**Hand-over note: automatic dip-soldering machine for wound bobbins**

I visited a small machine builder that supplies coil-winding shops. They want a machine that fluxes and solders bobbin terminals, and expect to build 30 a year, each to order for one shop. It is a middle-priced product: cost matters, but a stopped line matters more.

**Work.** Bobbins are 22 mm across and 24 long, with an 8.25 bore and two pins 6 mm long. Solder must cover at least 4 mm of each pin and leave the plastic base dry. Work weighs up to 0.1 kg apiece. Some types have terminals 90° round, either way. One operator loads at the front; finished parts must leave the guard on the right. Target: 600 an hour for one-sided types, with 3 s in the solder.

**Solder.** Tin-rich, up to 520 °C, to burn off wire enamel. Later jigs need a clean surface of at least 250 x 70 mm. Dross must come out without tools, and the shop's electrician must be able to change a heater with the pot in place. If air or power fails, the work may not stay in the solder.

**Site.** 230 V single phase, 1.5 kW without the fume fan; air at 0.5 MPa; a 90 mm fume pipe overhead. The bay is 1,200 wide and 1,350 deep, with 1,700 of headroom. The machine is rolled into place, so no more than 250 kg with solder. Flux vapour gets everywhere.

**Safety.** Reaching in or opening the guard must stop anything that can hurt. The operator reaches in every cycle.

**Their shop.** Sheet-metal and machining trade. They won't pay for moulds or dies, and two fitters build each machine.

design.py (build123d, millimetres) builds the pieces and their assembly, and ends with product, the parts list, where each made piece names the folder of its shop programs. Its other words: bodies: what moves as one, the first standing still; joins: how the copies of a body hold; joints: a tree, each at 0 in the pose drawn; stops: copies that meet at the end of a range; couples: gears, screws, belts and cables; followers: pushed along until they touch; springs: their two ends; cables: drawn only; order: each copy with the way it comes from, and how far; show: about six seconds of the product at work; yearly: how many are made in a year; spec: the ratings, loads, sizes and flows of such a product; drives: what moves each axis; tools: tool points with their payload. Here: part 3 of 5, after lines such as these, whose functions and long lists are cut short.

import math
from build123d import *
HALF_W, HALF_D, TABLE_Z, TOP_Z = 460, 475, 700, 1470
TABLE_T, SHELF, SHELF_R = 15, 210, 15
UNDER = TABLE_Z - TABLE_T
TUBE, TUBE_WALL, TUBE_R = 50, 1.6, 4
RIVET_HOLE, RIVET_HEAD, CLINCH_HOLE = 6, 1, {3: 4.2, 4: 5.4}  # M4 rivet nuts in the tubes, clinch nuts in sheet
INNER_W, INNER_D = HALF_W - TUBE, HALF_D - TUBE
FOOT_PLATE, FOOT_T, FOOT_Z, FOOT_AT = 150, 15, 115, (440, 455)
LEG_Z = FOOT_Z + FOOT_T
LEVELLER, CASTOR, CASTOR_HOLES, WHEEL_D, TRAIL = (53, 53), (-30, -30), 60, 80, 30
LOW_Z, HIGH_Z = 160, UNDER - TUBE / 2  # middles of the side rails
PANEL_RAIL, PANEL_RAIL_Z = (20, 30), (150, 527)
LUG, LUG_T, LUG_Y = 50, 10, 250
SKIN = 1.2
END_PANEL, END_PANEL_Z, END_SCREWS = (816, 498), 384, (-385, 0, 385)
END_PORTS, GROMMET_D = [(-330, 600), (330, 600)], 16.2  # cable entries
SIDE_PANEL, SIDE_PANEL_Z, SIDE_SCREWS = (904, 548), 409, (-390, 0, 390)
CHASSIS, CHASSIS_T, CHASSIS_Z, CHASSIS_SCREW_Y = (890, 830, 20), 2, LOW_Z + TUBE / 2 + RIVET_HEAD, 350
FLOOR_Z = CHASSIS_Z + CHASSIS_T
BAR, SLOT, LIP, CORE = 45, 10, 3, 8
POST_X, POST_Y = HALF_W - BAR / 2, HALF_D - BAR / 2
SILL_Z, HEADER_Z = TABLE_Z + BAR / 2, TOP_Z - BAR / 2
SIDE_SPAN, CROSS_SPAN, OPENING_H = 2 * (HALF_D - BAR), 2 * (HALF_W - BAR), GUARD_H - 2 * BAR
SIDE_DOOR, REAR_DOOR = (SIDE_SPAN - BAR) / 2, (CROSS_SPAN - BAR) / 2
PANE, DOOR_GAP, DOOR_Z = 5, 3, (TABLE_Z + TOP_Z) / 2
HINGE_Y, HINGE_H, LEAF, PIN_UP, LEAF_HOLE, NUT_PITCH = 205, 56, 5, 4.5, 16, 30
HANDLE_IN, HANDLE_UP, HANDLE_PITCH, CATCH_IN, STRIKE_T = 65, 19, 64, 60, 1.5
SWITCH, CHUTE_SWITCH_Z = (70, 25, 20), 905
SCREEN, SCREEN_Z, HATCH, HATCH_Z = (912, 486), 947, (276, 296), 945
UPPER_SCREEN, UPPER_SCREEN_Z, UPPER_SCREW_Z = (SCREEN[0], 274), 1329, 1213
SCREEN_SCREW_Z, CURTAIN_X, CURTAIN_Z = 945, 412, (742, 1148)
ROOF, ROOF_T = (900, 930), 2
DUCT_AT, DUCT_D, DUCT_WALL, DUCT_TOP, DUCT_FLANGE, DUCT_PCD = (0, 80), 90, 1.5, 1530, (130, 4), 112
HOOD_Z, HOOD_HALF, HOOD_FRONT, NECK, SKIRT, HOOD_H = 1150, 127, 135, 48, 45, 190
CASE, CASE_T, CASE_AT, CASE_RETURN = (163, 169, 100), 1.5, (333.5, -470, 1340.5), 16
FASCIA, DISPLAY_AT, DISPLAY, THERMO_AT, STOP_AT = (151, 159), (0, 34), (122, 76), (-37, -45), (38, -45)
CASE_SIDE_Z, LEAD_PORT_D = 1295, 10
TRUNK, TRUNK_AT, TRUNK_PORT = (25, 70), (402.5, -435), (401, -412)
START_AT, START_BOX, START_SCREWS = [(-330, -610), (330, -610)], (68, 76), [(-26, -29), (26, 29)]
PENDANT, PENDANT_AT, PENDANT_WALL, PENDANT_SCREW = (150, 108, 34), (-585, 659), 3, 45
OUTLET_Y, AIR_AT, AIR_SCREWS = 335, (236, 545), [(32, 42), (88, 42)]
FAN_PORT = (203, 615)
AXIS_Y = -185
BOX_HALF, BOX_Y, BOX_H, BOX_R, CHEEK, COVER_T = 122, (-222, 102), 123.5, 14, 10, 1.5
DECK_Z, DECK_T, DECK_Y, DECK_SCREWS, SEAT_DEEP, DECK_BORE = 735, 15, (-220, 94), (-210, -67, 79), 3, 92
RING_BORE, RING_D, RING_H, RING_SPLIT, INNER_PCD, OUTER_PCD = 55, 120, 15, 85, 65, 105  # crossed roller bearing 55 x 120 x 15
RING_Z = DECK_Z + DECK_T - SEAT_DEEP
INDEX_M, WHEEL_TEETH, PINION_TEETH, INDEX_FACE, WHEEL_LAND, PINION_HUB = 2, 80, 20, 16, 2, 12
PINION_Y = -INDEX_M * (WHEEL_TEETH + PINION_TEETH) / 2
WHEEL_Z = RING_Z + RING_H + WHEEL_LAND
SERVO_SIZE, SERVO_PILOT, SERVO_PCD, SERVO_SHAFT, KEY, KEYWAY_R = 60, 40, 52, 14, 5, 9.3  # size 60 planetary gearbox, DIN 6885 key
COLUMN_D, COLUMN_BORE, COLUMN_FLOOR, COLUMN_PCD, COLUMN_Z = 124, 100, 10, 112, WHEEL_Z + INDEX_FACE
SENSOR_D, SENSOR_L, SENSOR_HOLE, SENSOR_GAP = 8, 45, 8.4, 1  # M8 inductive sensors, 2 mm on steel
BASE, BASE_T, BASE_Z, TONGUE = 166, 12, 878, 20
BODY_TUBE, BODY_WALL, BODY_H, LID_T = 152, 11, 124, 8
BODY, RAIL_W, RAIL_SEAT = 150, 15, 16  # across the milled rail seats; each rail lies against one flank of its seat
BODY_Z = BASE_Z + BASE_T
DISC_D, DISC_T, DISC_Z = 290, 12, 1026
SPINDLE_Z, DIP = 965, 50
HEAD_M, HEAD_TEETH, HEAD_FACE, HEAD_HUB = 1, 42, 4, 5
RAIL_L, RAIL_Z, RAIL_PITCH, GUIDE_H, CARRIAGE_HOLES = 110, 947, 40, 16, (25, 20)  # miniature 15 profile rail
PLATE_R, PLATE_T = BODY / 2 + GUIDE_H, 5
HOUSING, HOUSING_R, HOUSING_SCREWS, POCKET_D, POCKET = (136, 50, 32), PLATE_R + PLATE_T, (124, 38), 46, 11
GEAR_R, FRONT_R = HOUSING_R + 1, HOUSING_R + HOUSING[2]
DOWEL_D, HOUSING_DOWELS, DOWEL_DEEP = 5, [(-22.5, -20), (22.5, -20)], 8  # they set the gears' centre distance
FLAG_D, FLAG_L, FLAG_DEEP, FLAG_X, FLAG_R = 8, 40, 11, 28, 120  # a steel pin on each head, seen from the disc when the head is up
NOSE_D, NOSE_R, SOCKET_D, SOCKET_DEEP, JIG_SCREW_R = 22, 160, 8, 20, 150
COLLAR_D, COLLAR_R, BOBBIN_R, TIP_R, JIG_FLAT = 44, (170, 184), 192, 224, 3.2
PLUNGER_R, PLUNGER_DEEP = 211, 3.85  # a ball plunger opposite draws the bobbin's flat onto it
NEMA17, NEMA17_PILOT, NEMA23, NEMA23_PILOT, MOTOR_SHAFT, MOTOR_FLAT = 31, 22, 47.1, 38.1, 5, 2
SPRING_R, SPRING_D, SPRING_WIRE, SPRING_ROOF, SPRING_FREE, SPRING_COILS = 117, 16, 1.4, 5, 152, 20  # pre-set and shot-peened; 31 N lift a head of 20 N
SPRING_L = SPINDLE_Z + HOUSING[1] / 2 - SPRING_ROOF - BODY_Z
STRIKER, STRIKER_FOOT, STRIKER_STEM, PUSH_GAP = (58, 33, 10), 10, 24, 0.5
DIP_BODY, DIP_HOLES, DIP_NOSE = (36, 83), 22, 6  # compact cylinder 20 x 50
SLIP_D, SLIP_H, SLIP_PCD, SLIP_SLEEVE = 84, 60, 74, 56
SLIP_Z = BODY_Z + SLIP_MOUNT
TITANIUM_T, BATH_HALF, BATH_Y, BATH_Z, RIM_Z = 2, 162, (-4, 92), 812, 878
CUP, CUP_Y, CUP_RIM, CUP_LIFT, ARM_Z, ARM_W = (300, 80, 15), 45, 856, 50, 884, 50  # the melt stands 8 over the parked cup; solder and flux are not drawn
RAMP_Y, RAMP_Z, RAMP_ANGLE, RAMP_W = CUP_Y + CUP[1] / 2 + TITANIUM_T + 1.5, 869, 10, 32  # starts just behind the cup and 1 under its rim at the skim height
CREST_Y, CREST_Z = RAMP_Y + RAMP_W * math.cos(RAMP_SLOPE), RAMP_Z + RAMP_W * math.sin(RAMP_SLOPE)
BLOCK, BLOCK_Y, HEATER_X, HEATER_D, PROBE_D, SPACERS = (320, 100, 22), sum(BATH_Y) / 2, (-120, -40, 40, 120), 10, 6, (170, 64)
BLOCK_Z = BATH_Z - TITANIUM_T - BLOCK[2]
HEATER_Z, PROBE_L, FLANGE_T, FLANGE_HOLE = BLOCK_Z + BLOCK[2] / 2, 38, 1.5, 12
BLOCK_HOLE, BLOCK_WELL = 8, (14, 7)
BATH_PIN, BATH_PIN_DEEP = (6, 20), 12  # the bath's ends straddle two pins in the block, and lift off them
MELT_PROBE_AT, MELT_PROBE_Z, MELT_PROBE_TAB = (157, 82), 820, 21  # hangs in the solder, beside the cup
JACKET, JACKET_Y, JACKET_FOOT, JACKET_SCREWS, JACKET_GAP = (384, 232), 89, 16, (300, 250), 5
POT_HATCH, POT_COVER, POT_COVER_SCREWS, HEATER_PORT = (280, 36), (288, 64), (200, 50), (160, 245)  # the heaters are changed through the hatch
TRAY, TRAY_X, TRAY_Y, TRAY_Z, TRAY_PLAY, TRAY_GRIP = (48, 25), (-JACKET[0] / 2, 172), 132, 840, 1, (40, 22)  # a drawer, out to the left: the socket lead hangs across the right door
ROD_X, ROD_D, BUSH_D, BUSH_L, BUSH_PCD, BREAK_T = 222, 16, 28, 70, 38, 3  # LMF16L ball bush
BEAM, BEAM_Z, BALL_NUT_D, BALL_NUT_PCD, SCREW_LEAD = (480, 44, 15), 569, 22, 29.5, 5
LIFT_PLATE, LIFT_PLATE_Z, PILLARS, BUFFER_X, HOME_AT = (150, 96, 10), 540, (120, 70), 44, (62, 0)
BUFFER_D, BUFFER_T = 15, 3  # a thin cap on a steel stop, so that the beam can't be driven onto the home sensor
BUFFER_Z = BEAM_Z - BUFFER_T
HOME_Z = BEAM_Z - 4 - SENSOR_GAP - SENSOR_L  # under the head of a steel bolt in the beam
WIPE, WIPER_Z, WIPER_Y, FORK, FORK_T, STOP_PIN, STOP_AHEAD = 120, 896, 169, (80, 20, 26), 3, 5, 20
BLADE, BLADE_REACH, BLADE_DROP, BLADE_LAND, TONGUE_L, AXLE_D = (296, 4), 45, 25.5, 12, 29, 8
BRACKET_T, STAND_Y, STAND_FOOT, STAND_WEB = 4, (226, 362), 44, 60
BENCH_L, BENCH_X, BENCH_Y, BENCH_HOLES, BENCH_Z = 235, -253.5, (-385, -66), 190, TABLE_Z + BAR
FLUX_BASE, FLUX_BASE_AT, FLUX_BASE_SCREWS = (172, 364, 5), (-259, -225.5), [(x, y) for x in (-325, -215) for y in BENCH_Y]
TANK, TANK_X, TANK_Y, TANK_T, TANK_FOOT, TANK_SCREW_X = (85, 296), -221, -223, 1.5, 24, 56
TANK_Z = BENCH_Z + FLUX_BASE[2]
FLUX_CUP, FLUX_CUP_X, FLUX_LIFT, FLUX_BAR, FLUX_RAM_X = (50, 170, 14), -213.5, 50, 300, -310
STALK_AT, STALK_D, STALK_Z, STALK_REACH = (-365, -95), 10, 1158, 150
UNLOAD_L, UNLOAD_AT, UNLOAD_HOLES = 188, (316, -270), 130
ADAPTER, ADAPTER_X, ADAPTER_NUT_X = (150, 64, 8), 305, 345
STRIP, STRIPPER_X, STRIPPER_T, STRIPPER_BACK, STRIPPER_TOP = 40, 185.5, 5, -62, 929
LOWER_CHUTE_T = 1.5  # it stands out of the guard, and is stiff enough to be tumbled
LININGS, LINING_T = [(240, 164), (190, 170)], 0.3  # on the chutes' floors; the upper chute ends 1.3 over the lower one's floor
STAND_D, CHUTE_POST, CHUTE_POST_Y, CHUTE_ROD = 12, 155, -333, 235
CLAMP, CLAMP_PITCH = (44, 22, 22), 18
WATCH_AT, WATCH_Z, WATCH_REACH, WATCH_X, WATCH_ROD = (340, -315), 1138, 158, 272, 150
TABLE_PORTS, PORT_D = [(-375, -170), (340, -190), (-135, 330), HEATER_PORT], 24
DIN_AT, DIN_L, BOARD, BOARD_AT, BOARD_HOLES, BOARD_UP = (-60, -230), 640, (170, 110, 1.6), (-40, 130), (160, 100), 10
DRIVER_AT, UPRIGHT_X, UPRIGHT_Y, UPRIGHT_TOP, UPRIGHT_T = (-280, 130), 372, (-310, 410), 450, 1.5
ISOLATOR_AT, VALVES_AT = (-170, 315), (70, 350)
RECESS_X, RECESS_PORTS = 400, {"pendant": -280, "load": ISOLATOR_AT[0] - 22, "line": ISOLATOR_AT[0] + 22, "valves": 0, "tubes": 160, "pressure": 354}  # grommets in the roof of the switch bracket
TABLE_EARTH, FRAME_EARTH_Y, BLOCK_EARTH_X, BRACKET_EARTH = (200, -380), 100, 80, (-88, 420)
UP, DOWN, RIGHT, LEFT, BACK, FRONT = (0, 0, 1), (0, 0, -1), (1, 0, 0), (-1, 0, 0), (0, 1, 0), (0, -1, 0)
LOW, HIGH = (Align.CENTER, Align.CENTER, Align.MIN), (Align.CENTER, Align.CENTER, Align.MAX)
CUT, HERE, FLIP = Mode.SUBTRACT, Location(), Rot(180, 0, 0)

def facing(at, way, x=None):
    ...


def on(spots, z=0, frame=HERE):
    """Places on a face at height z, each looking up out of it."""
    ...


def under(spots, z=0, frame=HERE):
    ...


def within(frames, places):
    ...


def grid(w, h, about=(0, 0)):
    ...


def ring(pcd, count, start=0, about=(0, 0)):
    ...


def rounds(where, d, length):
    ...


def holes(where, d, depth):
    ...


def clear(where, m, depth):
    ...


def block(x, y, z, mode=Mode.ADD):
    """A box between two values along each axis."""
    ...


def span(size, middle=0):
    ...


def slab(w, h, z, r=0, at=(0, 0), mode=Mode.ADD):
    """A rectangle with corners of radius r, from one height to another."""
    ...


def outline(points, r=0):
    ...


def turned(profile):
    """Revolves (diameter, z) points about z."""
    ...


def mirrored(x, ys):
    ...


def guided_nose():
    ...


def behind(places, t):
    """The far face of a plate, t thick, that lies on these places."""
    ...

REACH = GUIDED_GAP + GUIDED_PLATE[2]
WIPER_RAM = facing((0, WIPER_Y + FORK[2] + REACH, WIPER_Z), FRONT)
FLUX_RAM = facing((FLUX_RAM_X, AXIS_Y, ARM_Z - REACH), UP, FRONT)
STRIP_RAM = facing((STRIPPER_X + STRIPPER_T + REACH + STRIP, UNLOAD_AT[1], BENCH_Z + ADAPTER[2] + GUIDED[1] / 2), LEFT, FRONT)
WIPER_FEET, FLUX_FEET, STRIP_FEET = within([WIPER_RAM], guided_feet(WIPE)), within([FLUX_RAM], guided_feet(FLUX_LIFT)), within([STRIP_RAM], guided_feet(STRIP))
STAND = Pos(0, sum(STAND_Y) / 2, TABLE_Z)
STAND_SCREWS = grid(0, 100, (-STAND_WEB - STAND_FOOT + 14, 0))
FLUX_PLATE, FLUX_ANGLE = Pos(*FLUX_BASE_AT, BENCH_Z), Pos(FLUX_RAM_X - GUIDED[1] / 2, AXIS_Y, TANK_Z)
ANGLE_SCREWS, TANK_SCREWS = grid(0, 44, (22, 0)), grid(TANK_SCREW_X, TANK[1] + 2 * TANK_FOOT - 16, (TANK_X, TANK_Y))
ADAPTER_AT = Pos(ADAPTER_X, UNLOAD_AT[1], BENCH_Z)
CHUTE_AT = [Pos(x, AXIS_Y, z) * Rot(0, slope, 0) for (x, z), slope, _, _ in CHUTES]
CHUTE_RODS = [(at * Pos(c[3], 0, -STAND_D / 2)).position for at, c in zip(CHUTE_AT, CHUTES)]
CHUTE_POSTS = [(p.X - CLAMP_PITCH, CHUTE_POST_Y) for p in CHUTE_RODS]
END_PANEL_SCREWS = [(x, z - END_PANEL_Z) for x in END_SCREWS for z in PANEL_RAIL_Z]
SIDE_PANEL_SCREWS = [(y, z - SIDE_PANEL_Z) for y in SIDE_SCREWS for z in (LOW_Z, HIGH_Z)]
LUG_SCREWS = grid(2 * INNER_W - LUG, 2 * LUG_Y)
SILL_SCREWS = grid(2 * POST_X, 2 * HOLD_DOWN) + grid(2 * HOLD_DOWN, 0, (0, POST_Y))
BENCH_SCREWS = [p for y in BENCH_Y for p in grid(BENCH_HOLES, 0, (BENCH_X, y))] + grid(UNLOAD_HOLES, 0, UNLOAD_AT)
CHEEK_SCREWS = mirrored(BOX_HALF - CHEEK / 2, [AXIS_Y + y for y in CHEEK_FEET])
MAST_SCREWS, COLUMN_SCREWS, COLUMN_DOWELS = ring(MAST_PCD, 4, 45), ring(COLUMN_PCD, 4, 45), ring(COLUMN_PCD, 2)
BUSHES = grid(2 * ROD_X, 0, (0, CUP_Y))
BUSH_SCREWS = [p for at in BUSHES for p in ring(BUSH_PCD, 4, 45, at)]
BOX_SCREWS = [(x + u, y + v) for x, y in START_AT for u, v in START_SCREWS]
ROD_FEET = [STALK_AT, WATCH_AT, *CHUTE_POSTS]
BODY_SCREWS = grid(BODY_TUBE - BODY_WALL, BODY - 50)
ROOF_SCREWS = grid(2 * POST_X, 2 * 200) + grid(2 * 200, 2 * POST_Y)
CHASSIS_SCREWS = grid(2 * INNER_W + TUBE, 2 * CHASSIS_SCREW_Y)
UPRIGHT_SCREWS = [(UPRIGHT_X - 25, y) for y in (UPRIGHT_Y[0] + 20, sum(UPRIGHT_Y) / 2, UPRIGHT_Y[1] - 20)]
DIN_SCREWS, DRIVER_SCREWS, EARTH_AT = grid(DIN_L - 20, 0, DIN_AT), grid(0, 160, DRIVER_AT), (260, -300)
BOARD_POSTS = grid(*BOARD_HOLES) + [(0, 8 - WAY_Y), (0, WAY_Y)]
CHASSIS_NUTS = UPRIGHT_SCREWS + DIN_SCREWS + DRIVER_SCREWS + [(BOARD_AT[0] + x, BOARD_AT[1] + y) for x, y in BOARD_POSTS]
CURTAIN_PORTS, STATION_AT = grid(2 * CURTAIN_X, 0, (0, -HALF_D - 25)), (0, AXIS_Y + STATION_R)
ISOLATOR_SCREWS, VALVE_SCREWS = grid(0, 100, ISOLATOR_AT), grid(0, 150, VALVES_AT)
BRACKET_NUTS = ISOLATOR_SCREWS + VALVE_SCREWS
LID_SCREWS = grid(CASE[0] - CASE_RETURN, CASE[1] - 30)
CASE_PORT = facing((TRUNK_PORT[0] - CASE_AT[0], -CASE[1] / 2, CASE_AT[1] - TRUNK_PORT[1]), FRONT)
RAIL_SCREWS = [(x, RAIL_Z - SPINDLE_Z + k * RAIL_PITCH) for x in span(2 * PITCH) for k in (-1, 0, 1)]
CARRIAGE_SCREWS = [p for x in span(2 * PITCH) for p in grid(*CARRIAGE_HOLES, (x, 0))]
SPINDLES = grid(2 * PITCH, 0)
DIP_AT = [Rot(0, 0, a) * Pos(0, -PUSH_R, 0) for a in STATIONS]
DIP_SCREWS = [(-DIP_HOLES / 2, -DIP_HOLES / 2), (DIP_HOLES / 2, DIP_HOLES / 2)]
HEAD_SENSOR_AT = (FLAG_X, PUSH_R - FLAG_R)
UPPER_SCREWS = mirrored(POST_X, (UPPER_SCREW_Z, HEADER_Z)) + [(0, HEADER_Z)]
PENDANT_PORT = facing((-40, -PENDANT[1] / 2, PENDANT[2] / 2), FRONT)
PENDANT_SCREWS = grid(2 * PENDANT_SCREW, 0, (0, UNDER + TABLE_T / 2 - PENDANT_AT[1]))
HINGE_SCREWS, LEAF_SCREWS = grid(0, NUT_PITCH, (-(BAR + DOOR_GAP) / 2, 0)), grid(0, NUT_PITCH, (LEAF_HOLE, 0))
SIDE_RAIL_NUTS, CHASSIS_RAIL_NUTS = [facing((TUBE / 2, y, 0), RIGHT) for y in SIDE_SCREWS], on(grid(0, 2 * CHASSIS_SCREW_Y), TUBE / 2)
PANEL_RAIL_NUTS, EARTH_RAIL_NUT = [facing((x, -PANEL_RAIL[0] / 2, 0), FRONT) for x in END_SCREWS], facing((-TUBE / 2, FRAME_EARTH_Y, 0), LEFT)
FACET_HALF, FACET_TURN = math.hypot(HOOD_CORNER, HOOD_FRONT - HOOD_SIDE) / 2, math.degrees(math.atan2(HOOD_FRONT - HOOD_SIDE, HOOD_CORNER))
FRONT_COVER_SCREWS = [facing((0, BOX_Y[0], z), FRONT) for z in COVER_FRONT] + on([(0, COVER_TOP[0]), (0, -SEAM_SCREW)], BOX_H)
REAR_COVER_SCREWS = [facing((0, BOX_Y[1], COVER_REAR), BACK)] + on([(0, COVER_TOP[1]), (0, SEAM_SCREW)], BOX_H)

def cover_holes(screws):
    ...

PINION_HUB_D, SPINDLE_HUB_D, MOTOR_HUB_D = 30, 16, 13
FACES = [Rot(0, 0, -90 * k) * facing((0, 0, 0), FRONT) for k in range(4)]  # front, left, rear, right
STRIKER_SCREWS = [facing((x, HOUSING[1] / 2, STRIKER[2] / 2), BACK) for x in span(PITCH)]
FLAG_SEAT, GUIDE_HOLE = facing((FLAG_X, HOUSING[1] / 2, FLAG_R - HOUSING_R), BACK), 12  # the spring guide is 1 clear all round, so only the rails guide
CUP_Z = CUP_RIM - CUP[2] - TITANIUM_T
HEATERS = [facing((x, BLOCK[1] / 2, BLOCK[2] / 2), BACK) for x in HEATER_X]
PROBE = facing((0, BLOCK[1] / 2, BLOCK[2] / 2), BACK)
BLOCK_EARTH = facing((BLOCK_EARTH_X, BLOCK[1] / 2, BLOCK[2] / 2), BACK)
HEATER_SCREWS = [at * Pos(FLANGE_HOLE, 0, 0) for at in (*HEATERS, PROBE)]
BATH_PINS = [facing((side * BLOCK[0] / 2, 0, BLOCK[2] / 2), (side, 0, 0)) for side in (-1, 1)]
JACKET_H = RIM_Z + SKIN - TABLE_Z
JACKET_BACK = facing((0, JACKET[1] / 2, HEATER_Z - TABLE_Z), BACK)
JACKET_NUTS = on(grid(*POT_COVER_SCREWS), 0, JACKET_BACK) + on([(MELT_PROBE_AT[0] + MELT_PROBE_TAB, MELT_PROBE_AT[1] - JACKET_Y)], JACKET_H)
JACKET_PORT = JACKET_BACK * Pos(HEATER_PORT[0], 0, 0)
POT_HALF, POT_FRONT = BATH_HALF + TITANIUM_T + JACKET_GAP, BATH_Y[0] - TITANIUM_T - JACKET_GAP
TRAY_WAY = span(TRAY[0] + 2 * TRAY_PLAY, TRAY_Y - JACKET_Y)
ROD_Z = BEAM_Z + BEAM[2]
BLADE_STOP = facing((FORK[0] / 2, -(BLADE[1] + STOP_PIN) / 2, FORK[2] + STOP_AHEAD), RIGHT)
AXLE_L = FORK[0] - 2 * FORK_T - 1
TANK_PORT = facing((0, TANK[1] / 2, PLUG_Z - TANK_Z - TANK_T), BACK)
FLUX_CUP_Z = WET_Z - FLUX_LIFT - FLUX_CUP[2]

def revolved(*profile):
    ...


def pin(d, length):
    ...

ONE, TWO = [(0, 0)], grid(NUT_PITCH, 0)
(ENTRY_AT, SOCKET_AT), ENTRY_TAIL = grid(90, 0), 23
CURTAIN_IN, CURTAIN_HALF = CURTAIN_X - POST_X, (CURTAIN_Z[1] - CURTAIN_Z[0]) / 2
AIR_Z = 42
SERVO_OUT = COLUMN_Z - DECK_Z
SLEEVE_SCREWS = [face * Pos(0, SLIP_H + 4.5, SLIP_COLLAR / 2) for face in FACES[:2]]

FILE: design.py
def make_lift_stop():
    h = BUFFER_Z - LIFT_PLATE_Z - LIFT_PLATE[2]
    with BuildPart() as p:
        rounds([HERE], BUFFER_D, h)
        rounds(under(ONE), 4, 8)
        for y in ((-BUFFER_D, -6.5), (6.5, BUFFER_D)):  # spanner flats
            block(span(BUFFER_D), y, span(8, h / 2), CUT)
    return p.part


def make_ball_bush():
    with BuildPart() as p:
        turned([(ROD_D + 0.03, 6 - BUSH_L), (BUSH_D, 6 - BUSH_L), (BUSH_D, 0), (48, 0), (48, 6), (ROD_D + 0.03, 6)])
        clear(on(ring(BUSH_PCD, 4, 45), 6), 4, 6)
    return p.part


def make_insulation():
    """Closed below the bath but for the posts' holes, which lead a leak into the sump on the table."""
    (w, d), half = JACKET, POT_HALF + 1
    y, z = (lambda *at: [v - JACKET_Y for v in at]), (lambda *at: [v - TABLE_Z for v in at])
    front, rear, leads, tray_top = BATH_Y[0] - 5, BATH_Y[1] + 5, BATH_Y[1] + 38, TRAY_Z + TRAY[1]
    with BuildPart() as p:
        block(span(w - 5), (2.5 - d / 2, d / 2 - 6.5), z(TABLE_Z, RIM_Z))
        block(span(2 * half), y(front, leads), z(TABLE_Z, BLOCK_Z - 28), CUT)  # sump
        block(span(2 * half), y(front, rear), z(BLOCK_Z - 2, RIM_Z), CUT)  # block and bath
        block(span(2 * half), y(rear, leads), z(*span(POT_HATCH[1], HEATER_Z)), CUT)  # heater leads
        block(span(POT_HATCH[0]), (leads - JACKET_Y, d / 2), z(*span(POT_HATCH[1], HEATER_Z)), CUT)
        block(span(2 * half), (rear - JACKET_Y, TRAY_WAY[1]), z(tray_top, RIM_Z), CUT)  # ramp
        block((-w / 2, TRAY_X[1] + 3), TRAY_WAY, z(TRAY_Z, tray_top + TRAY_PLAY), CUT)
        holes([JACKET_PORT], 19, d / 2 + JACKET_Y - leads)
        holes(JACKET_NUTS[-1:], 12, 8)
        holes(on(grid(*SPACERS, (0, BLOCK_Y - JACKET_Y)), BLOCK_Z - TABLE_Z), 21, BLOCK_Z - TABLE_Z)
    return p.part


def cartridge(d, length):
    """A heater or probe below z = 0, with a flange for one screw."""
    with BuildPart() as p:
        add(Pos(0, 0, -length) * pin(d - 0.04, length + FLANGE_T))
        slab(FLANGE_HOLE + 11, 12, (0, FLANGE_T), 2, (FLANGE_HOLE / 2 - 0.5, 0))
        clear(on([(FLANGE_HOLE, 0)], FLANGE_T), 4, FLANGE_T)
    return p.part


def make_thermocouple():
    """Hangs from a tab on the jacket."""
    with BuildPart() as p:
        turned([(0, MELT_PROBE_Z - RIM_Z - SKIN), (4, MELT_PROBE_Z - RIM_Z - SKIN), (4, 0), (6, 0), (6, 16), (0, 16)])
        slab(MELT_PROBE_TAB + 9, 12, (0, FLANGE_T), 2, (MELT_PROBE_TAB / 2 + 1, 0))
        clear(on([(MELT_PROBE_TAB, 0)], FLANGE_T), 4, FLANGE_T)
    return p.part


def make_ceramic_post():
    h = BLOCK_Z - TABLE_Z
    return revolved((0, -12), (6, -12), (6, 0), (20, 0), (20, h), (6, h), (6, h - 15), (0, h - 15))


def rod_sensor(d, length, height):
    """Hangs from a rod that lies along x."""
    with BuildPart() as p:
        block((-length, 0), span(20), (-height - 8, -8))
        block((-16, 0), span(20), (-8, 9))
        holes([facing((0, 0, 0), RIGHT)], d, 16)
    return p.part


def make_din_rail():
    half = [(13.5, 0), (13.5, 6.5), (17.5, 6.5), (17.5, 7.5), (12.5, 7.5), (12.5, 1)]  # EN 60715, 35 x 7.5
    with BuildPart() as p:
        extrude(Plane.YZ * outline(half + [(-y, z) for y, z in half[::-1]]), DIN_L / 2, both=True)
        clear(on(grid(DIN_L - 20, 0), 1), 3, 1)
    return p.part


def din_unit(w, d, h):
    with BuildPart() as p:
        slab(w, d, (4.5, h - 15))
        slab(w, 45, (h - 15, h))
        slab(w, 30, (4.5, 7.5), mode=CUT)
        slab(w, 35.2, (6.5, 7.5), mode=CUT)
        holes(on(grid(w / 2, d - 14), h - 15), 5, 4)  # terminals
    return p.part


def flanged_unit(w, d, h, pitch, m, ribs=0):
    with BuildPart() as p:
        slab(w, d, (0, h), 2)
        slab(20, pitch + 12, (0, 3), 2)
        if ribs:
            with Locations((0, 0, h)), GridLocations(0, d / ribs, 1, ribs):
                Box(w, d / ribs - 2, 30, align=LOW)
        clear(on(grid(0, pitch), 3), m, 3)
    return p.part


# Where the copies stand
def at_z(z, x=0, y=0):
    return [Pos(x, y, z)]


def along_x(places, turn=0):
    """Profiles and rods, which are drawn along z, laid along x with their +y up."""
    return [facing(at, RIGHT) * Rot(0, 0, turn) for at in places]


def along_y(places, turn=0):
    return [facing(at, FRONT) * Rot(0, 0, turn) for at in places]


CORNERS = [Pos(sx * FOOT_AT[0], sy * FOOT_AT[1], FOOT_Z) * Rot(0, 0, 90 * k) for k, (sx, sy) in enumerate([(1, 1), (-1, 1), (-1, -1), (1, -1)])]
CASTORS = [Pos(at.position) * Rot(0, 0, swivel) for at, swivel in zip(within(CORNERS, on([CASTOR])), (-90, 0, 0, 180))]
SIDES, ENDS = [HERE, Rot(0, 0, 180)], [HERE, Rot(0, 0, 180)]
FRAME_SIDES = within(SIDES, [Pos(HALF_W - TUBE / 2, 0, z) for z in (LOW_Z, HIGH_Z)])
FRAME_ENDS = within(ENDS, [Pos(0, -INNER_D - PANEL_RAIL[0] / 2, z) for z in PANEL_RAIL_Z])
FRAME_EARTH = FRAME_SIDES[1] * EARTH_RAIL_NUT
RIVET_NUTS = within(FRAME_SIDES, SIDE_RAIL_NUTS) + within(FRAME_SIDES[::2], CHASSIS_RAIL_NUTS) + within(FRAME_ENDS, PANEL_RAIL_NUTS) + [FRAME_EARTH]
END_FACES = within(ENDS, [facing((0, -INNER_D - PANEL_RAIL[0] - RIVET_HEAD, END_PANEL_Z), FRONT)])
SIDE_FACES = within(SIDES, [facing((HALF_W + RIVET_HEAD, 0, SIDE_PANEL_Z), RIGHT)])
END_HOLES = within(END_FACES, on([(x, z - END_PANEL_Z) for x, z in END_PORTS], SKIN))
GLANDS = END_HOLES[3:] + on([(FAN_PORT[0], FAN_PORT[1] - SIDE_PANEL_Z)], SKIN, SIDE_FACES[0])
END_SCREW_AT = within(END_FACES, on(END_PANEL_SCREWS, SKIN))
SIDE_SCREW_AT = within(SIDE_FACES, on(SIDE_PANEL_SCREWS, SKIN))
TABLE, CENTRE = Pos(0, 0, TABLE_Z), Pos(0, AXIS_Y, 0)
DRIVE_BOX, DECK, SERVO = CENTRE * TABLE, CENTRE * Pos(0, 0, DECK_Z), CENTRE * Pos(0, PINION_Y, DECK_Z)
PINION = SERVO * Pos(0, 0, SERVO_OUT) * Rot(0, 0, 180 / PINION_TEETH) * FLIP
HEADS = within([CENTRE * Pos(0, 0, SPINDLE_Z)], FACES)
AXLES = within(HEADS, on(SPINDLES))
BOBBINS = within(AXLES, [Pos(0, -0.08, BOBBIN_R)])
SPINDLE_GEARS, MOTOR_GEARS = within(AXLES, [Pos(0, 0, GEAR_R) * Rot(0, 0, 90)]), within(HEADS, [Pos(0, 0, GEAR_R) * Rot(0, 0, 60)])
BEARINGS = within(AXLES, on(ONE, FRONT_R) + under(ONE, HOUSING_R + POCKET))
SPRING_SEATS = within(HEADS, [facing((0, BODY_Z - SPINDLE_Z, SPRING_R), BACK)])
DIPS = within([CENTRE * Pos(0, 0, DISC_Z + DISC_T)], DIP_AT)
LIFT, HEATER_BLOCK, POT = Pos(0, CUP_Y, 0), Pos(0, BLOCK_Y, BLOCK_Z), Pos(0, JACKET_Y, TABLE_Z)
TANK_WALLS = within(at_z(TANK_Z + TANK_T, TANK_X, TANK_Y), ENDS)
# Parked, the blade lies on the ramp's crest, lifted off its stop pin, with its face over the tray
BLADE_LEAN = math.degrees(math.asin(BLADE_DROP / math.hypot(WIPER_Y - CREST_Y, WIPER_Z - CREST_Z)) - math.atan2(WIPER_Z - CREST_Z, WIPER_Y - CREST_Y))
CHUTE_CLAMPS = [Pos(x, y, p.Z) for (x, y), p in zip(CHUTE_POSTS, CHUTE_RODS)]
CLAMPS = CHUTE_CLAMPS + [facing((WATCH_X, WATCH_AT[1], WATCH_Z), RIGHT, DOWN)]
SIDE_RAILS = along_y([(x, 0, SILL_Z) for x in span(2 * POST_X)]) + along_y([(x, 0, HEADER_Z) for x in span(2 * POST_X)], 180)
CROSS_RAILS = along_x([(0, POST_Y, SILL_Z)]) + along_x([(0, y, HEADER_Z) for y in (POST_Y, -POST_Y)], 180)
UPRIGHTS = [(-POST_X, 0), (POST_X, 0), (0, POST_Y)]
RAIL_ENDS = [at for rails, length in ((SIDE_RAILS, SIDE_SPAN), (CROSS_RAILS, CROSS_SPAN)) for at in within(rails, on(ONE, length / 2 + LIP) + under(ONE, -length / 2 - LIP))]
# Doors: hinge line, way to the free edge, outward, opening
DOORS = [((side * HALF_W, y + DOOR_GAP / 2), BACK, (side, 0, 0), SIDE_DOOR) for side in (1, -1) for y in (-SIDE_SPAN / 2, BAR / 2)]
DOORS += [((side * (CROSS_SPAN - DOOR_GAP) / 2, HALF_D), (-side, 0, 0), BACK, REAR_DOOR) for side in (1, -1)]
DOOR_AT = [facing((*at, DOOR_Z), out, way) for at, way, out, _ in DOORS]
HANDS = [round(Plane(at).y_dir.Z) for at in DOOR_AT]
PANES = [at * Pos(0, 0, -PANE / 2) * (HERE if hand > 0 else FLIP) for at, hand in zip(DOOR_AT, HANDS)]
HINGES = within(DOOR_AT, on(grid(0, 2 * HINGE_Y)))
HANDLES = [at * Pos(d[3] - HANDLE_IN, hand * HANDLE_UP, 0) for at, hand, d in zip(DOOR_AT, HANDS, DOORS)]
CATCHES = [at * facing((d[3] - CATCH_IN, hand * OPENING_H / 2, -BAR / 2), (0, -hand, 0), (hand, 0, 0)) for at, hand, d in zip(DOOR_AT, HANDS, DOORS)]
# The latching switches hold the doors' lower corners: on the sills, and on the upright where the chute passes
DOOR_SWITCHES = [facing((POST_X, -BAR / 2, CHUTE_SWITCH_Z), FRONT, DOWN)]
DOOR_SWITCHES += [at * facing((d[3] - CATCH_IN, -hand * OPENING_H / 2, -BAR / 2), (0, hand, 0), (-hand, 0, 0)) for at, hand, d in zip(DOOR_AT, HANDS, DOORS)][1:]
OUTLET = facing((HALF_W, OUTLET_Y, HEADER_Z), RIGHT)
CASE_FACE, CASE_SLOTS = facing(CASE_AT, FRONT), [facing((CASE_AT[0], -POST_Y, TOP_Z - BAR), DOWN), facing((HALF_W - BAR, -POST_Y, CASE_SIDE_Z), LEFT, UP)]
RAM_SLOT = Pos(ADAPTER_NUT_X, UNLOAD_AT[1], BENCH_Z)
SCREEN_SLOTS = [facing((x, -HALF_D, z), FRONT, UP if x else RIGHT) for x, z in mirrored(POST_X, [SCREEN_SCREW_Z]) + UPPER_SCREWS]
CURTAIN_SLOTS = [facing((x, -HALF_D, z), FRONT, UP) for x in span(2 * POST_X) for z in CURTAIN_Z]
CURTAINS = [facing((side * POST_X, -HALF_D - PANE, sum(CURTAIN_Z) / 2), FRONT, (side, 0, 0)) for side in (-1, 1)]
ROOF_SLOTS = [Pos(x, y, TOP_Z) * Rot(0, 0, 90 * (abs(x) == POST_X)) for x, y in ROOF_SCREWS]
HOOD, STARTS = Pos(*DUCT_AT, HOOD_Z), on(START_AT, TABLE_Z)
PENDANT_BACK, AIR = facing((HALF_W, *PENDANT_AT), RIGHT), facing((HALF_W + RIVET_HEAD + SKIN, *AIR_AT), RIGHT)
PENDANT_KEYS = [PENDANT_BACK * facing((x, PENDANT[1] / 2, PENDANT[2] / 2), BACK) for x in (-30, 0, 30)]
BRACKET_FACE, BOARD_FACE = facing((UPRIGHT_X, 0, 0), RIGHT), Pos(*BOARD_AT, FLOOR_Z + BOARD_UP)
BONDS = [*behind([FRAME_EARTH], RIVET_HEAD), *under([TABLE_EARTH], UNDER), HEATER_BLOCK * BLOCK_EARTH, *under([BRACKET_EARTH], -UPRIGHT_T, BRACKET_FACE)]
DIN = Pos(*DIN_AT, FLOOR_Z)
DIN_X = {"Earth terminals": 275, "Terminals": 205, "Breaker": 140, "Contactor": 90, "Second contactor": 40, "Safety relay": -15, "Heater relay": -60, "Overheat trip": -90, "Control supply": -135,
         "Drive supply": -200, "Lift driver": -265}
DIN_SIZE = {"Earth terminals": (40, 62, 48), "Terminals": (80, 62, 48), "Breaker": (36, 85, 75), "Contactor": (45, 80, 90), "Second contactor": (45, 80, 90), "Safety relay": (45, 100, 115),
            "Heater relay": (22.5, 100, 110), "Overheat trip": (22.5, 90, 100), "Control supply": (40, 90, 100), "Drive supply": (63, 125, 118), "Lift driver": (35, 100, 80)}


def on_din(name):
    return [DIN * Pos(DIN_X[name], 0, 0)]


places = {
    "Leg": on(grid(2 * HALF_W - TUBE, 2 * HALF_D - TUBE), LEG_Z),
    "Cross rail": on(grid(0, 2 * HALF_D - TUBE), HIGH_Z) + at_z(LOW_Z),
    "Side rail": FRAME_SIDES,
    "Panel rail": FRAME_ENDS,
    "Rivet nut": RIVET_NUTS,
    "Foot plate": CORNERS,
    "Table lug": on(LUG_SCREWS, UNDER - LUG_T),
    "Leveller": within(CORNERS, on([LEVELLER], -FOOT_Z)),
    "Leveller nut": within(CORNERS, on([LEVELLER], -48)),
    "Castor fork": CASTORS,
    "Castor wheel": within(CASTORS, [facing((0, -TRAIL, WHEEL_D / 2 + 1 - FOOT_Z), RIGHT)]),
    "Castor screw": within(CASTORS, under(grid(CASTOR_HOLES, CASTOR_HOLES), -3)),
    "End panel": END_FACES,
    "Right panel": SIDE_FACES[:1],
    "Left panel": SIDE_FACES[1:],
    "Panel washer": END_SCREW_AT + SIDE_SCREW_AT,
    "End panel screw": behind(END_SCREW_AT, 0.8),
    "Side panel screw": behind(SIDE_SCREW_AT, 0.8),
    "Grommet": END_HOLES[:3],
    "Mains gland": GLANDS,
    "Gland nut": within(GLANDS, under(ONE, -SKIN)),
    "Chassis": at_z(CHASSIS_Z),
    "Chassis nut": under(CHASSIS_NUTS, CHASSIS_Z),
    "Chassis screw": on(CHASSIS_SCREWS, FLOOR_Z),
    "Earth screw": under([EARTH_AT], CHASSIS_Z),
    "Earth washer": on([EARTH_AT], FLOOR_Z),
    "Earth nut": on([EARTH_AT], FLOOR_Z + 0.8),
    "Bonding washer": BONDS,
    "Frame bonding screw": behind(BONDS[:1], 0.8),
    "Bonding screw": behind(BONDS[1:], 0.8),
    "Switch bracket": at_z(FLOOR_Z, UPRIGHT_X, sum(UPRIGHT_Y) / 2),
    "Switch bracket nut": under(BRACKET_NUTS, -UPRIGHT_T, BRACKET_FACE) + on([BRACKET_EARTH], 0, BRACKET_FACE),
    "Switch bracket screw": on(UPRIGHT_SCREWS, FLOOR_Z + UPRIGHT_T),
    "Bracket grommet": on([(RECESS_X, y) for y in RECESS_PORTS.values()], UPRIGHT_TOP + UPRIGHT_T),
    "Isolator": on([ISOLATOR_AT], 0, BRACKET_FACE),
    "Isolator handle": on([(ISOLATOR_AT[0] - 22, ISOLATOR_AT[1])], 0, BRACKET_FACE),
    "Valve manifold": on([VALVES_AT], 0, BRACKET_FACE),
    "Bracket unit screw": on(ISOLATOR_SCREWS + VALVE_SCREWS, 3, BRACKET_FACE),
    "Mounting rail": [DIN],
    "Mounting rail screw": on(DIN_SCREWS, FLOOR_Z + 1),
    "Earth terminals": on_din("Earth terminals"),
    "Terminals": on_din("Terminals"),
    "Breaker": on_din("Breaker"),
    "Contactor": on_din("Contactor"),
    "Second contactor": on_din("Second contactor"),
    "Safety relay": on_din("Safety relay"),
    "Heater relay": on_din("Heater relay"),
    "Overheat trip": on_din("Overheat trip"),
    "Control supply": on_din("Control supply"),
    "Drive supply": on_din("Drive supply"),
    "Lift driver": on_din("Lift driver"),
    "Servo driver": on([DRIVER_AT], FLOOR_Z),
    "Servo driver screw": on(DRIVER_SCREWS, FLOOR_Z + 3),

    "Board spacer": on(BOARD_POSTS, -BOARD_UP, BOARD_FACE),
    "Controller board": [BOARD_FACE],
    "Board screw": on(BOARD_POSTS, BOARD[2], BOARD_FACE),
    "Table": [TABLE],
    "Table screw": on(LUG_SCREWS, TABLE_Z),
    "Table grommet": on(TABLE_PORTS, TABLE_Z),
    "Trunking grommet": on([TRUNK_PORT], TABLE_Z),
    "Shelf grommet": on(CURTAIN_PORTS + [STATION_AT], TABLE_Z),
    "Right cheek": [DRIVE_BOX * Pos(BOX_HALF - CHEEK / 2, 0, 0)],
    "Left cheek": [DRIVE_BOX * Pos(CHEEK / 2 - BOX_HALF, 0, 0)],
    "Cheek screw": under(CHEEK_SCREWS, UNDER),
    "Deck": [DECK],
    "Deck screw": [DECK * facing((side * BOX_HALF, y, DECK_T / 2), (side, 0, 0)) for side in (-1, 1) for y in DECK_SCREWS],
    "Front cover": [DRIVE_BOX],
    "Rear cover": [DRIVE_BOX],
    "Front cover screw": within([DRIVE_BOX], cover_holes(FRONT_COVER_SCREWS)),
    "Rear cover screw": within([DRIVE_BOX], cover_holes(REAR_COVER_SCREWS)),
    "Index bearing outer ring": at_z(RING_Z, 0, AXIS_Y),
    "Index bearing inner ring": at_z(RING_Z, 0, AXIS_Y),
    "Index bearing screw": on(ring(OUTER_PCD, 8), RING_Z + RING_H - 5.4, CENTRE),
    "Index servo": [SERVO],
    "Index servo shaft": [PINION],
    "Index servo screw": on(ring(SERVO_PCD, 4, 45), DECK_T, SERVO),
    "Pinion key": [PINION * Pos(SERVO_SHAFT / 2 - 3 + KEY / 2, 0, 0)],
    "Index pinion": [PINION],
    "Pinion set screw": [PINION * facing((PINION_HUB_D / 2, 0, INDEX_FACE + PINION_HUB / 2), RIGHT)],
    "Index wheel": at_z(WHEEL_Z, 0, AXIS_Y),
    "Station sensor": on([STATION_AT], WHEEL_Z - SENSOR_GAP - SENSOR_L),
    "Station sensor nut": on([STATION_AT], DECK_Z + DECK_T) + under([STATION_AT], DECK_Z),
    "Column": at_z(COLUMN_Z, 0, AXIS_Y),
    "Column screw": on(ring(INNER_PCD, 8), COLUMN_Z + COLUMN_FLOOR, CENTRE),
    "Column dowel": on(COLUMN_DOWELS, BASE_Z - 9, CENTRE),
    "Centre post": [DRIVE_BOX],
    "Centre post screw": under(MAST_SCREWS, UNDER, CENTRE),
    "Turret base": at_z(BASE_Z, 0, AXIS_Y),
    "Turret base screw": on(COLUMN_SCREWS, BODY_Z, CENTRE),
    "Turret body": at_z(BODY_Z, 0, AXIS_Y),
    "Turret body screw": under(BODY_SCREWS, BASE_Z, CENTRE),
    "Turret lid": at_z(BODY_Z + BODY_H, 0, AXIS_Y),
    "Turret lid screw": on(BODY_SCREWS, BODY_Z + BODY_H + LID_T, CENTRE),
    "Slip ring housing": at_z(SLIP_Z, 0, AXIS_Y),
    "Slip ring sleeve": at_z(SLIP_Z, 0, AXIS_Y),
    "Sleeve screw": within(at_z(SLIP_Z, 0, AXIS_Y), SLEEVE_SCREWS),
    "Slip ring mount": on(ring(SLIP_PCD, 2, 90), BODY_Z, CENTRE),
    "Slip ring screw": under(ring(SLIP_PCD, 2, 90), BASE_Z, CENTRE),
    "Guide rail": within(AXLES, [Pos(0, RAIL_Z - SPINDLE_Z, BODY / 2)]),
    "Guide rail screw": within(HEADS, on(RAIL_SCREWS, BODY / 2 + 5.5)),
    "Guide carriage": behind(AXLES, BODY / 2),
    "Head plate": behind(HEADS, PLATE_R),
    "Carriage screw": within(HEADS, on(CARRIAGE_SCREWS, HOUSING_R)),
    "Jig motor": behind(HEADS, PLATE_R),
    "Jig motor shaft": behind(MOTOR_GEARS, PLATE_R - GEAR_R - 29.9),
    "Jig motor screw": within(HEADS, on(grid(NEMA17, NEMA17), HOUSING_R)),
    "Motor gear": MOTOR_GEARS,
    "Motor gear screw": within(MOTOR_GEARS, [facing((MOTOR_FLAT + 4, 0, HEAD_FACE + HEAD_HUB / 2), RIGHT)]),
    "Head housing": behind(HEADS, HOUSING_R),
    "Housing dowel": within(HEADS, under(HOUSING_DOWELS, HOUSING_R + DOWEL_DEEP)),
    "Head flag": within(behind(HEADS, HOUSING_R), behind([FLAG_SEAT], -FLAG_DEEP)),
    "Housing screw": within(HEADS, on(grid(*HOUSING_SCREWS), FRONT_R)),
    "Spindle bearing outer ring": BEARINGS,
    "Spindle bearing inner ring": BEARINGS,
    "Spindle": behind(AXLES, GEAR_R),
    "Spindle gear": SPINDLE_GEARS,
    "Spindle gear screw": within(SPINDLE_GEARS, [facing((SPINDLE_HUB_D / 2, 0, HEAD_FACE + HEAD_HUB / 2), RIGHT)]),
    "Jig": behind(AXLES, NOSE_R),
    "Jig screw": within(AXLES, [facing((0, JIG_FLAT + 6, JIG_SCREW_R), BACK)]),
    "Ball plunger": within(AXLES, [facing((0, -PLUNGER_DEEP, PLUNGER_R), FRONT)]),
    "Bobbin": BOBBINS,
    "Winding": behind(BOBBINS, 2),
    "Striker": within(HEADS, [Pos(0, HOUSING[1] / 2, HOUSING_R)]),
    "Striker screw": within(behind(HEADS, HOUSING_R), behind(STRIKER_SCREWS, STRIKER_FOOT)),
    "Head spring": SPRING_SEATS,
    "Spring guide": behind(SPRING_SEATS, SPRING_L + SPRING_ROOF),
    "Disc": at_z(DISC_Z, 0, AXIS_Y),
    "Disc screw": on(MAST_SCREWS, DISC_Z + DISC_T, CENTRE),
    "Head sensor": within(DIPS, on([HEAD_SENSOR_AT], SPINDLE_Z + HOUSING[1] / 2 + FLAG_L - FLAG_DEEP + SENSOR_GAP - DISC_Z - DISC_T)),
    "Head sensor nut": within(DIPS, on([HEAD_SENSOR_AT]) + under([HEAD_SENSOR_AT], -DISC_T)),
    "Dip cylinder": DIPS,
    "Dip rod": DIPS,
    "Dip cylinder screw": within(DIPS, under(DIP_SCREWS, -DISC_T)),
    "Pusher": behind(DIPS, -DIP_NOSE),
    "Pusher nut": within(DIPS, under(ONE, -DIP_NOSE)),
    "Lift bush": on(BUSHES, TABLE_Z),
    "Lift bush screw": on(BUSH_SCREWS, TABLE_Z + 6),
    "Lift pillar": under(grid(*PILLARS), UNDER, LIFT),
    "Lift plate": at_z(LIFT_PLATE_Z, 0, CUP_Y),
    "Lift plate screw": under(grid(*PILLARS), LIFT_PLATE_Z, LIFT),
    "Lift motor": at_z(LIFT_PLATE_Z, 0, CUP_Y),
    "Lift spindle": at_z(LIFT_PLATE_Z - 29.9, 0, CUP_Y),
    "Lift nut": at_z(BEAM_Z, 0, CUP_Y),
    "Lift motor screw": on(grid(NEMA23, NEMA23), LIFT_PLATE_Z + LIFT_PLATE[2], LIFT),
    "Lift stop": on(grid(2 * BUFFER_X, 0), LIFT_PLATE_Z + LIFT_PLATE[2], LIFT),
    "Lift buffer": on(grid(2 * BUFFER_X, 0), BUFFER_Z, LIFT),
    "Home sensor": on([HOME_AT], HOME_Z, LIFT),
    "Home sensor nut": on([HOME_AT], LIFT_PLATE_Z + LIFT_PLATE[2], LIFT) + under([HOME_AT], LIFT_PLATE_Z, LIFT),
    "Lift beam": at_z(BEAM_Z, 0, CUP_Y),
    "Home target": under([HOME_AT], BEAM_Z, LIFT),
    "Lift nut screw": on(ring(BALL_NUT_PCD, 4, 45), ROD_Z, LIFT),
    "Lift rod": on(BUSHES, ROD_Z),
    "Lift rod screw": under(BUSHES, BEAM_Z),
    "Stop ring": on(BUSHES, ROD_Z),
    "Heat break": on(BUSHES, ARM_Z - BREAK_T),
    "Solder cup": at_z(CUP_Z, 0, CUP_Y),
    "Cup arm": within([LIFT], within(SIDES, at_z(CUP_Z, CUP[0] / 2))),
    "Cup screw": on(BUSHES, ARM_Z + TITANIUM_T),
    "Insulation": [POT],
    "Ceramic post": on(grid(*SPACERS, (0, BLOCK_Y)), TABLE_Z),
    "Heater block": [HEATER_BLOCK],
    "Heater block screw": on(grid(*SPACERS), BLOCK[2] - BLOCK_WELL[1], HEATER_BLOCK),
    "Bath pin": within([HEATER_BLOCK], behind(BATH_PINS, -BATH_PIN_DEEP)),
    "Heater": within([HEATER_BLOCK], HEATERS),
    "Overheat probe": [HEATER_BLOCK * PROBE],
    "Heater screw": within([HEATER_BLOCK], behind(HEATER_SCREWS, FLANGE_T)),
    "Thermocouple": on([MELT_PROBE_AT], TABLE_Z + JACKET_H),
    "Thermocouple screw": within([POT], behind(JACKET_NUTS[-1:], FLANGE_T)),
    "Bath": at_z(BATH_Z, 0, CUP_Y),
    "Bath end": along_x([(x, CUP_Y, BATH_Z) for x in span(2 * BATH_HALF + TITANIUM_T)]),
    "Dross ramp": [Pos(0, RAMP_Y, RAMP_Z) * Rot(RAMP_ANGLE, 0, 0)],
    "Jacket": [POT],
    "Jacket screw": on(grid(*JACKET_SCREWS, (0, JACKET_Y)), TABLE_Z + SKIN),
    "Jacket nut": within([POT], within(JACKET_NUTS, under(ONE, -SKIN))),
    "Jacket grommet": [POT * JACKET_PORT],
    "Pot cover": [POT * JACKET_BACK],
    "Cover lining": [POT * JACKET_BACK],
    "Pot cover screw": within([POT], behind(JACKET_NUTS[:-1], SKIN)),
    "Dross tray": at_z(TRAY_Z, 0, TRAY_Y),
    "Tray end": along_x([(TRAY_X[1], TRAY_Y, TRAY_Z + TRAY[1] / 2)]),
    "Tray front": [Pos(TRAY_X[0], TRAY_Y, TRAY_Z) * Rot(0, 0, 180)],
    "Wiper stand": [STAND],
    "Wiper stand screw": on(STAND_SCREWS, BRACKET_T, STAND),
    "Wiper cylinder": [WIPER_RAM],
    "Wiper slide": [WIPER_RAM],
    "Wiper cylinder screw": behind(WIPER_FEET, BRACKET_T),
    "Wiper fork": behind([WIPER_RAM], REACH),
    "Wiper fork screw": within([WIPER_RAM], behind(guided_nose(), FORK_T)),
    "Blade stop": within(behind([WIPER_RAM], REACH), behind([BLADE_STOP], -FORK[0])),
    "Blade axle": along_x([(0, WIPER_Y, WIPER_Z)]),
    "Wiper blade": [Pos(0, WIPER_Y, WIPER_Z) * Rot(-BLADE_LEAN, 0, 0)],
    "Blade pivot": [facing((side * (AXLE_L / 2 + 4), WIPER_Y, WIPER_Z), (side, 0, 0)) for side in (-1, 1)],
    "Flux rail": along_x([(BENCH_X, y, SILL_Z) for y in BENCH_Y]),
    "Unload rail": along_x([(*UNLOAD_AT, SILL_Z)]),
    "Bench screw": on(BENCH_SCREWS, SILL_Z + CORE),
    "Flux base": [FLUX_PLATE],
    "Flux base nut": on(FLUX_BASE_SCREWS, BENCH_Z),
    "Flux base screw": on(FLUX_BASE_SCREWS, TANK_Z),
    "Tank floor": at_z(TANK_Z, TANK_X, TANK_Y),
    "Tank wall": TANK_WALLS,
    "Tank plug": within(TANK_WALLS, [TANK_PORT]),
    "Tank plug nut": within(TANK_WALLS, under(ONE, -TANK_T, TANK_PORT)),
    "Tank screw": on(TANK_SCREWS, TANK_Z + TANK_T),
    "Tank lid": at_z(RIM_Z, TANK_X, TANK_Y),
    "Flux bracket": [FLUX_ANGLE],
    "Flux bracket screw": on(ANGLE_SCREWS, BRACKET_T, FLUX_ANGLE),
    "Flux cylinder": [FLUX_RAM],
    "Flux slide": [FLUX_RAM],
    "Flux cylinder screw": behind(FLUX_FEET, BRACKET_T),
    "Flux cup": at_z(FLUX_CUP_Z, FLUX_CUP_X, AXIS_Y),
    "Flux cup end": along_y([(FLUX_CUP_X, y, FLUX_CUP_Z + FLUX_CUP[2] / 2) for y in span(FLUX_CUP[1] + TANK_T, AXIS_Y)]),
    "Flux cup screw": within([FLUX_RAM], behind(guided_nose(), TANK_T)),
    "Sensor stalk": on([STALK_AT], TABLE_Z),
    "Flux sensor": at_z(STALK_Z, STALK_AT[0] + STALK_REACH - 2, STALK_AT[1]),
    "Sensor stand": [Pos(*WATCH_AT, TABLE_Z) * Rot(0, 0, 180)],
    "Sensor rod": [facing((WATCH_X, WATCH_AT[1] - 14, WATCH_Z - CLAMP_PITCH), BACK)],
    "Part sensor": [Pos(WATCH_X, WATCH_AT[1] + WATCH_ROD - 16, WATCH_Z - CLAMP_PITCH) * Rot(0, 0, 90)],
    "Chute post": on(CHUTE_POSTS, TABLE_Z),
    "Stand screw": under(ROD_FEET, UNDER),
    "Cross clamp": CLAMPS,
    "Clamp screw": within(CLAMPS, [facing((-STAND_D / 2 - 6, 0, 0), LEFT), facing((CLAMP_PITCH + STAND_D / 2 + 6, 0, 0), RIGHT)]),
    "Chute rod": [facing((p.X, CHUTE_POST_Y - 12, p.Z), BACK) for p in CHUTE_RODS],
    "Upper chute": CHUTE_AT[:1],
    "Lower chute": CHUTE_AT[1:],
    "Upper lining": within(CHUTE_AT[:1], [Pos(LININGS[0][0] / 2, 0, SKIN)]),
    "Lower lining": within(CHUTE_AT[1:], [Pos(LININGS[1][0] / 2, 0, LOWER_CHUTE_T)]),
    "Ram plate": [ADAPTER_AT],
    "Ram plate nut": [RAM_SLOT],
    "Ram plate screw": on(TWO, ADAPTER[2], RAM_SLOT),
    "Stripper cylinder": [STRIP_RAM],
    "Stripper slide": behind([STRIP_RAM], STRIP),
    "Stripper cylinder screw": behind(STRIP_FEET, ADAPTER[2]),
    "Stripper": along_x([(STRIPPER_X, STRIP_RAM.position.Y, STRIP_RAM.position.Z)]),
    "Stripper screw": within([STRIP_RAM], behind(guided_nose(), STRIP + STRIPPER_T)),
    "Guard post": on(grid(2 * POST_X, 2 * POST_Y), DOOR_Z),
    "Guard side rail": SIDE_RAILS,
    "Guard cross rail": CROSS_RAILS,
    "Guard upright": on(UPRIGHTS, DOOR_Z),
    "Rail end screw": RAIL_ENDS,
    "Upright screw": under(UPRIGHTS, SILL_Z - CORE) + on(UPRIGHTS, HEADER_Z + CORE),
    "Sill screw": on(SILL_SCREWS, SILL_Z + CORE),
    "Chute door": PANES[:1],
    "Side door": PANES[1:4],
    "Rear door": PANES[4:],
    "Hinge frame leaf": HINGES,
    "Hinge door leaf": HINGES,
    "Hinge nut": within(HINGES, [Pos(HINGE_SCREWS[0][0], 0, 0) * Rot(0, 0, 90)]),
    "Hinge screw": within(HINGES, on(HINGE_SCREWS, LEAF)),
    "Leaf screw": within(HINGES, under(LEAF_SCREWS, -PANE)),
    "Handle": HANDLES,
    "Handle screw": within(HANDLES, under(grid(0, HANDLE_PITCH), -PANE)),
    "Catch": CATCHES,
    "Catch nut": CATCHES,
    "Catch screw": within(CATCHES, on(TWO, 4)),
    "Strike": within(CATCHES, [facing((0, BAR / 2 - PANE - STRIKE_T, 11), BACK)]),
    "Door switch": DOOR_SWITCHES,
    "Door magnet": within(DOOR_SWITCHES, [facing((0, BAR / 2 - PANE, 12.5), FRONT)]),
    "Socket box": [OUTLET],
    "Cord entry": on([ENTRY_AT], 32, OUTLET),
    "Fitting nut": [*DOOR_SWITCHES, OUTLET, *CASE_SLOTS],
    "Fitting screw": within([*DOOR_SWITCHES, OUTLET], on(TWO, 4)),
    "Front screen": along_y([(0, -HALF_D, SCREEN_Z)]),
    "Upper screen": along_y([(0, -HALF_D, UPPER_SCREEN_Z)]),
    "Screen nut": SCREEN_SLOTS + CURTAIN_SLOTS,
    "Screen screw": behind(SCREEN_SLOTS, PANE),
    "Light curtain": CURTAINS,
    "Light curtain window": within(CURTAINS, [facing((CURTAIN_IN - 10, 0, 20), LEFT, UP)]),
    "Curtain screw": behind(CURTAIN_SLOTS, PANE + 7),
    "Roof": at_z(TOP_Z),
    "Roof nut": ROOF_SLOTS,
    "Roof screw": behind(ROOF_SLOTS, ROOF_T),
    "Hood front": [HOOD],
    "Hood right": [HOOD * Rot(0, 0, 90)],
    "Hood left": [HOOD * Rot(0, 0, -90)],
    "Hood corner": [HOOD * Pos(side * NECK, -NECK, 0) * Rot(0, 0, side * FACET_TURN) for side in (-1, 1)],
    "Hood back": [HOOD * facing((0, NECK + SKIN, 0), FRONT)],
    "Hood cap": behind([HOOD], HOOD_H),
    "Duct": behind([HOOD], HOOD_H + SKIN),
    "Duct flange": on([DUCT_AT], TOP_Z - DUCT_FLANGE[1]),
    "Duct screw": on(ring(DUCT_PCD, 4, 45, DUCT_AT), TOP_Z + ROOF_T),
    "Control case": [CASE_FACE],
    "Control lid nut": on(LID_SCREWS, CASE_T - CASE[2], CASE_FACE),
    "Control case screw": within(CASE_SLOTS, on(TWO, CASE_T)),
    "Case grommet": [CASE_FACE * CASE_PORT],
    "Control lid": under(ONE, -CASE[2], CASE_FACE),
    "Control lid screw": under(LID_SCREWS, -CASE[2] - SKIN, CASE_FACE),
    "Fascia": [CASE_FACE],
    "Touch panel": on([DISPLAY_AT], CASE_T, CASE_FACE),
    "Touch screen": on([(DISPLAY_AT[0], DISPLAY_AT[1] + 1)], CASE_T, CASE_FACE),
    "Temperature controller": on([THERMO_AT], CASE_T, CASE_FACE),
    "Temperature display": on([(THERMO_AT[0], THERMO_AT[1] + 5)], CASE_T, CASE_FACE),
    "Stop legend": on([STOP_AT], CASE_T, CASE_FACE),
    "Stop button": on([STOP_AT], CASE_T, CASE_FACE),
    "Stop contacts": on([STOP_AT], CASE_T, CASE_FACE),
    "Trunking": on([TRUNK_AT], TABLE_Z),
    "Start legend": STARTS,
    "Start button": STARTS,
    "Start contacts": STARTS,
    "Start box lid": behind(STARTS, -TABLE_T),
    "Start box": behind(STARTS, -TABLE_T),
    "Start box screw": on(BOX_SCREWS, TABLE_Z),
    "Pendant case": [PENDANT_BACK],
    "Pendant screw": on(PENDANT_SCREWS, PENDANT_WALL, PENDANT_BACK),
    "Pendant grommet": [PENDANT_BACK * PENDANT_PORT],
    "Keypad": behind([PENDANT_BACK], PENDANT[2] - 1.5),
    "Red key": PENDANT_KEYS[:1],
    "Green key": PENDANT_KEYS[1:2],
    "Amber key": PENDANT_KEYS[2:],
    "Air unit": [AIR],
    "Shut-off knob": [AIR * facing((-67, 22, AIR_Z), BACK)],
    "Regulator knob": [AIR * facing((0, 30, AIR_Z), BACK)],
    "Filter bowl": [AIR * facing((0, -28, AIR_Z), FRONT)],
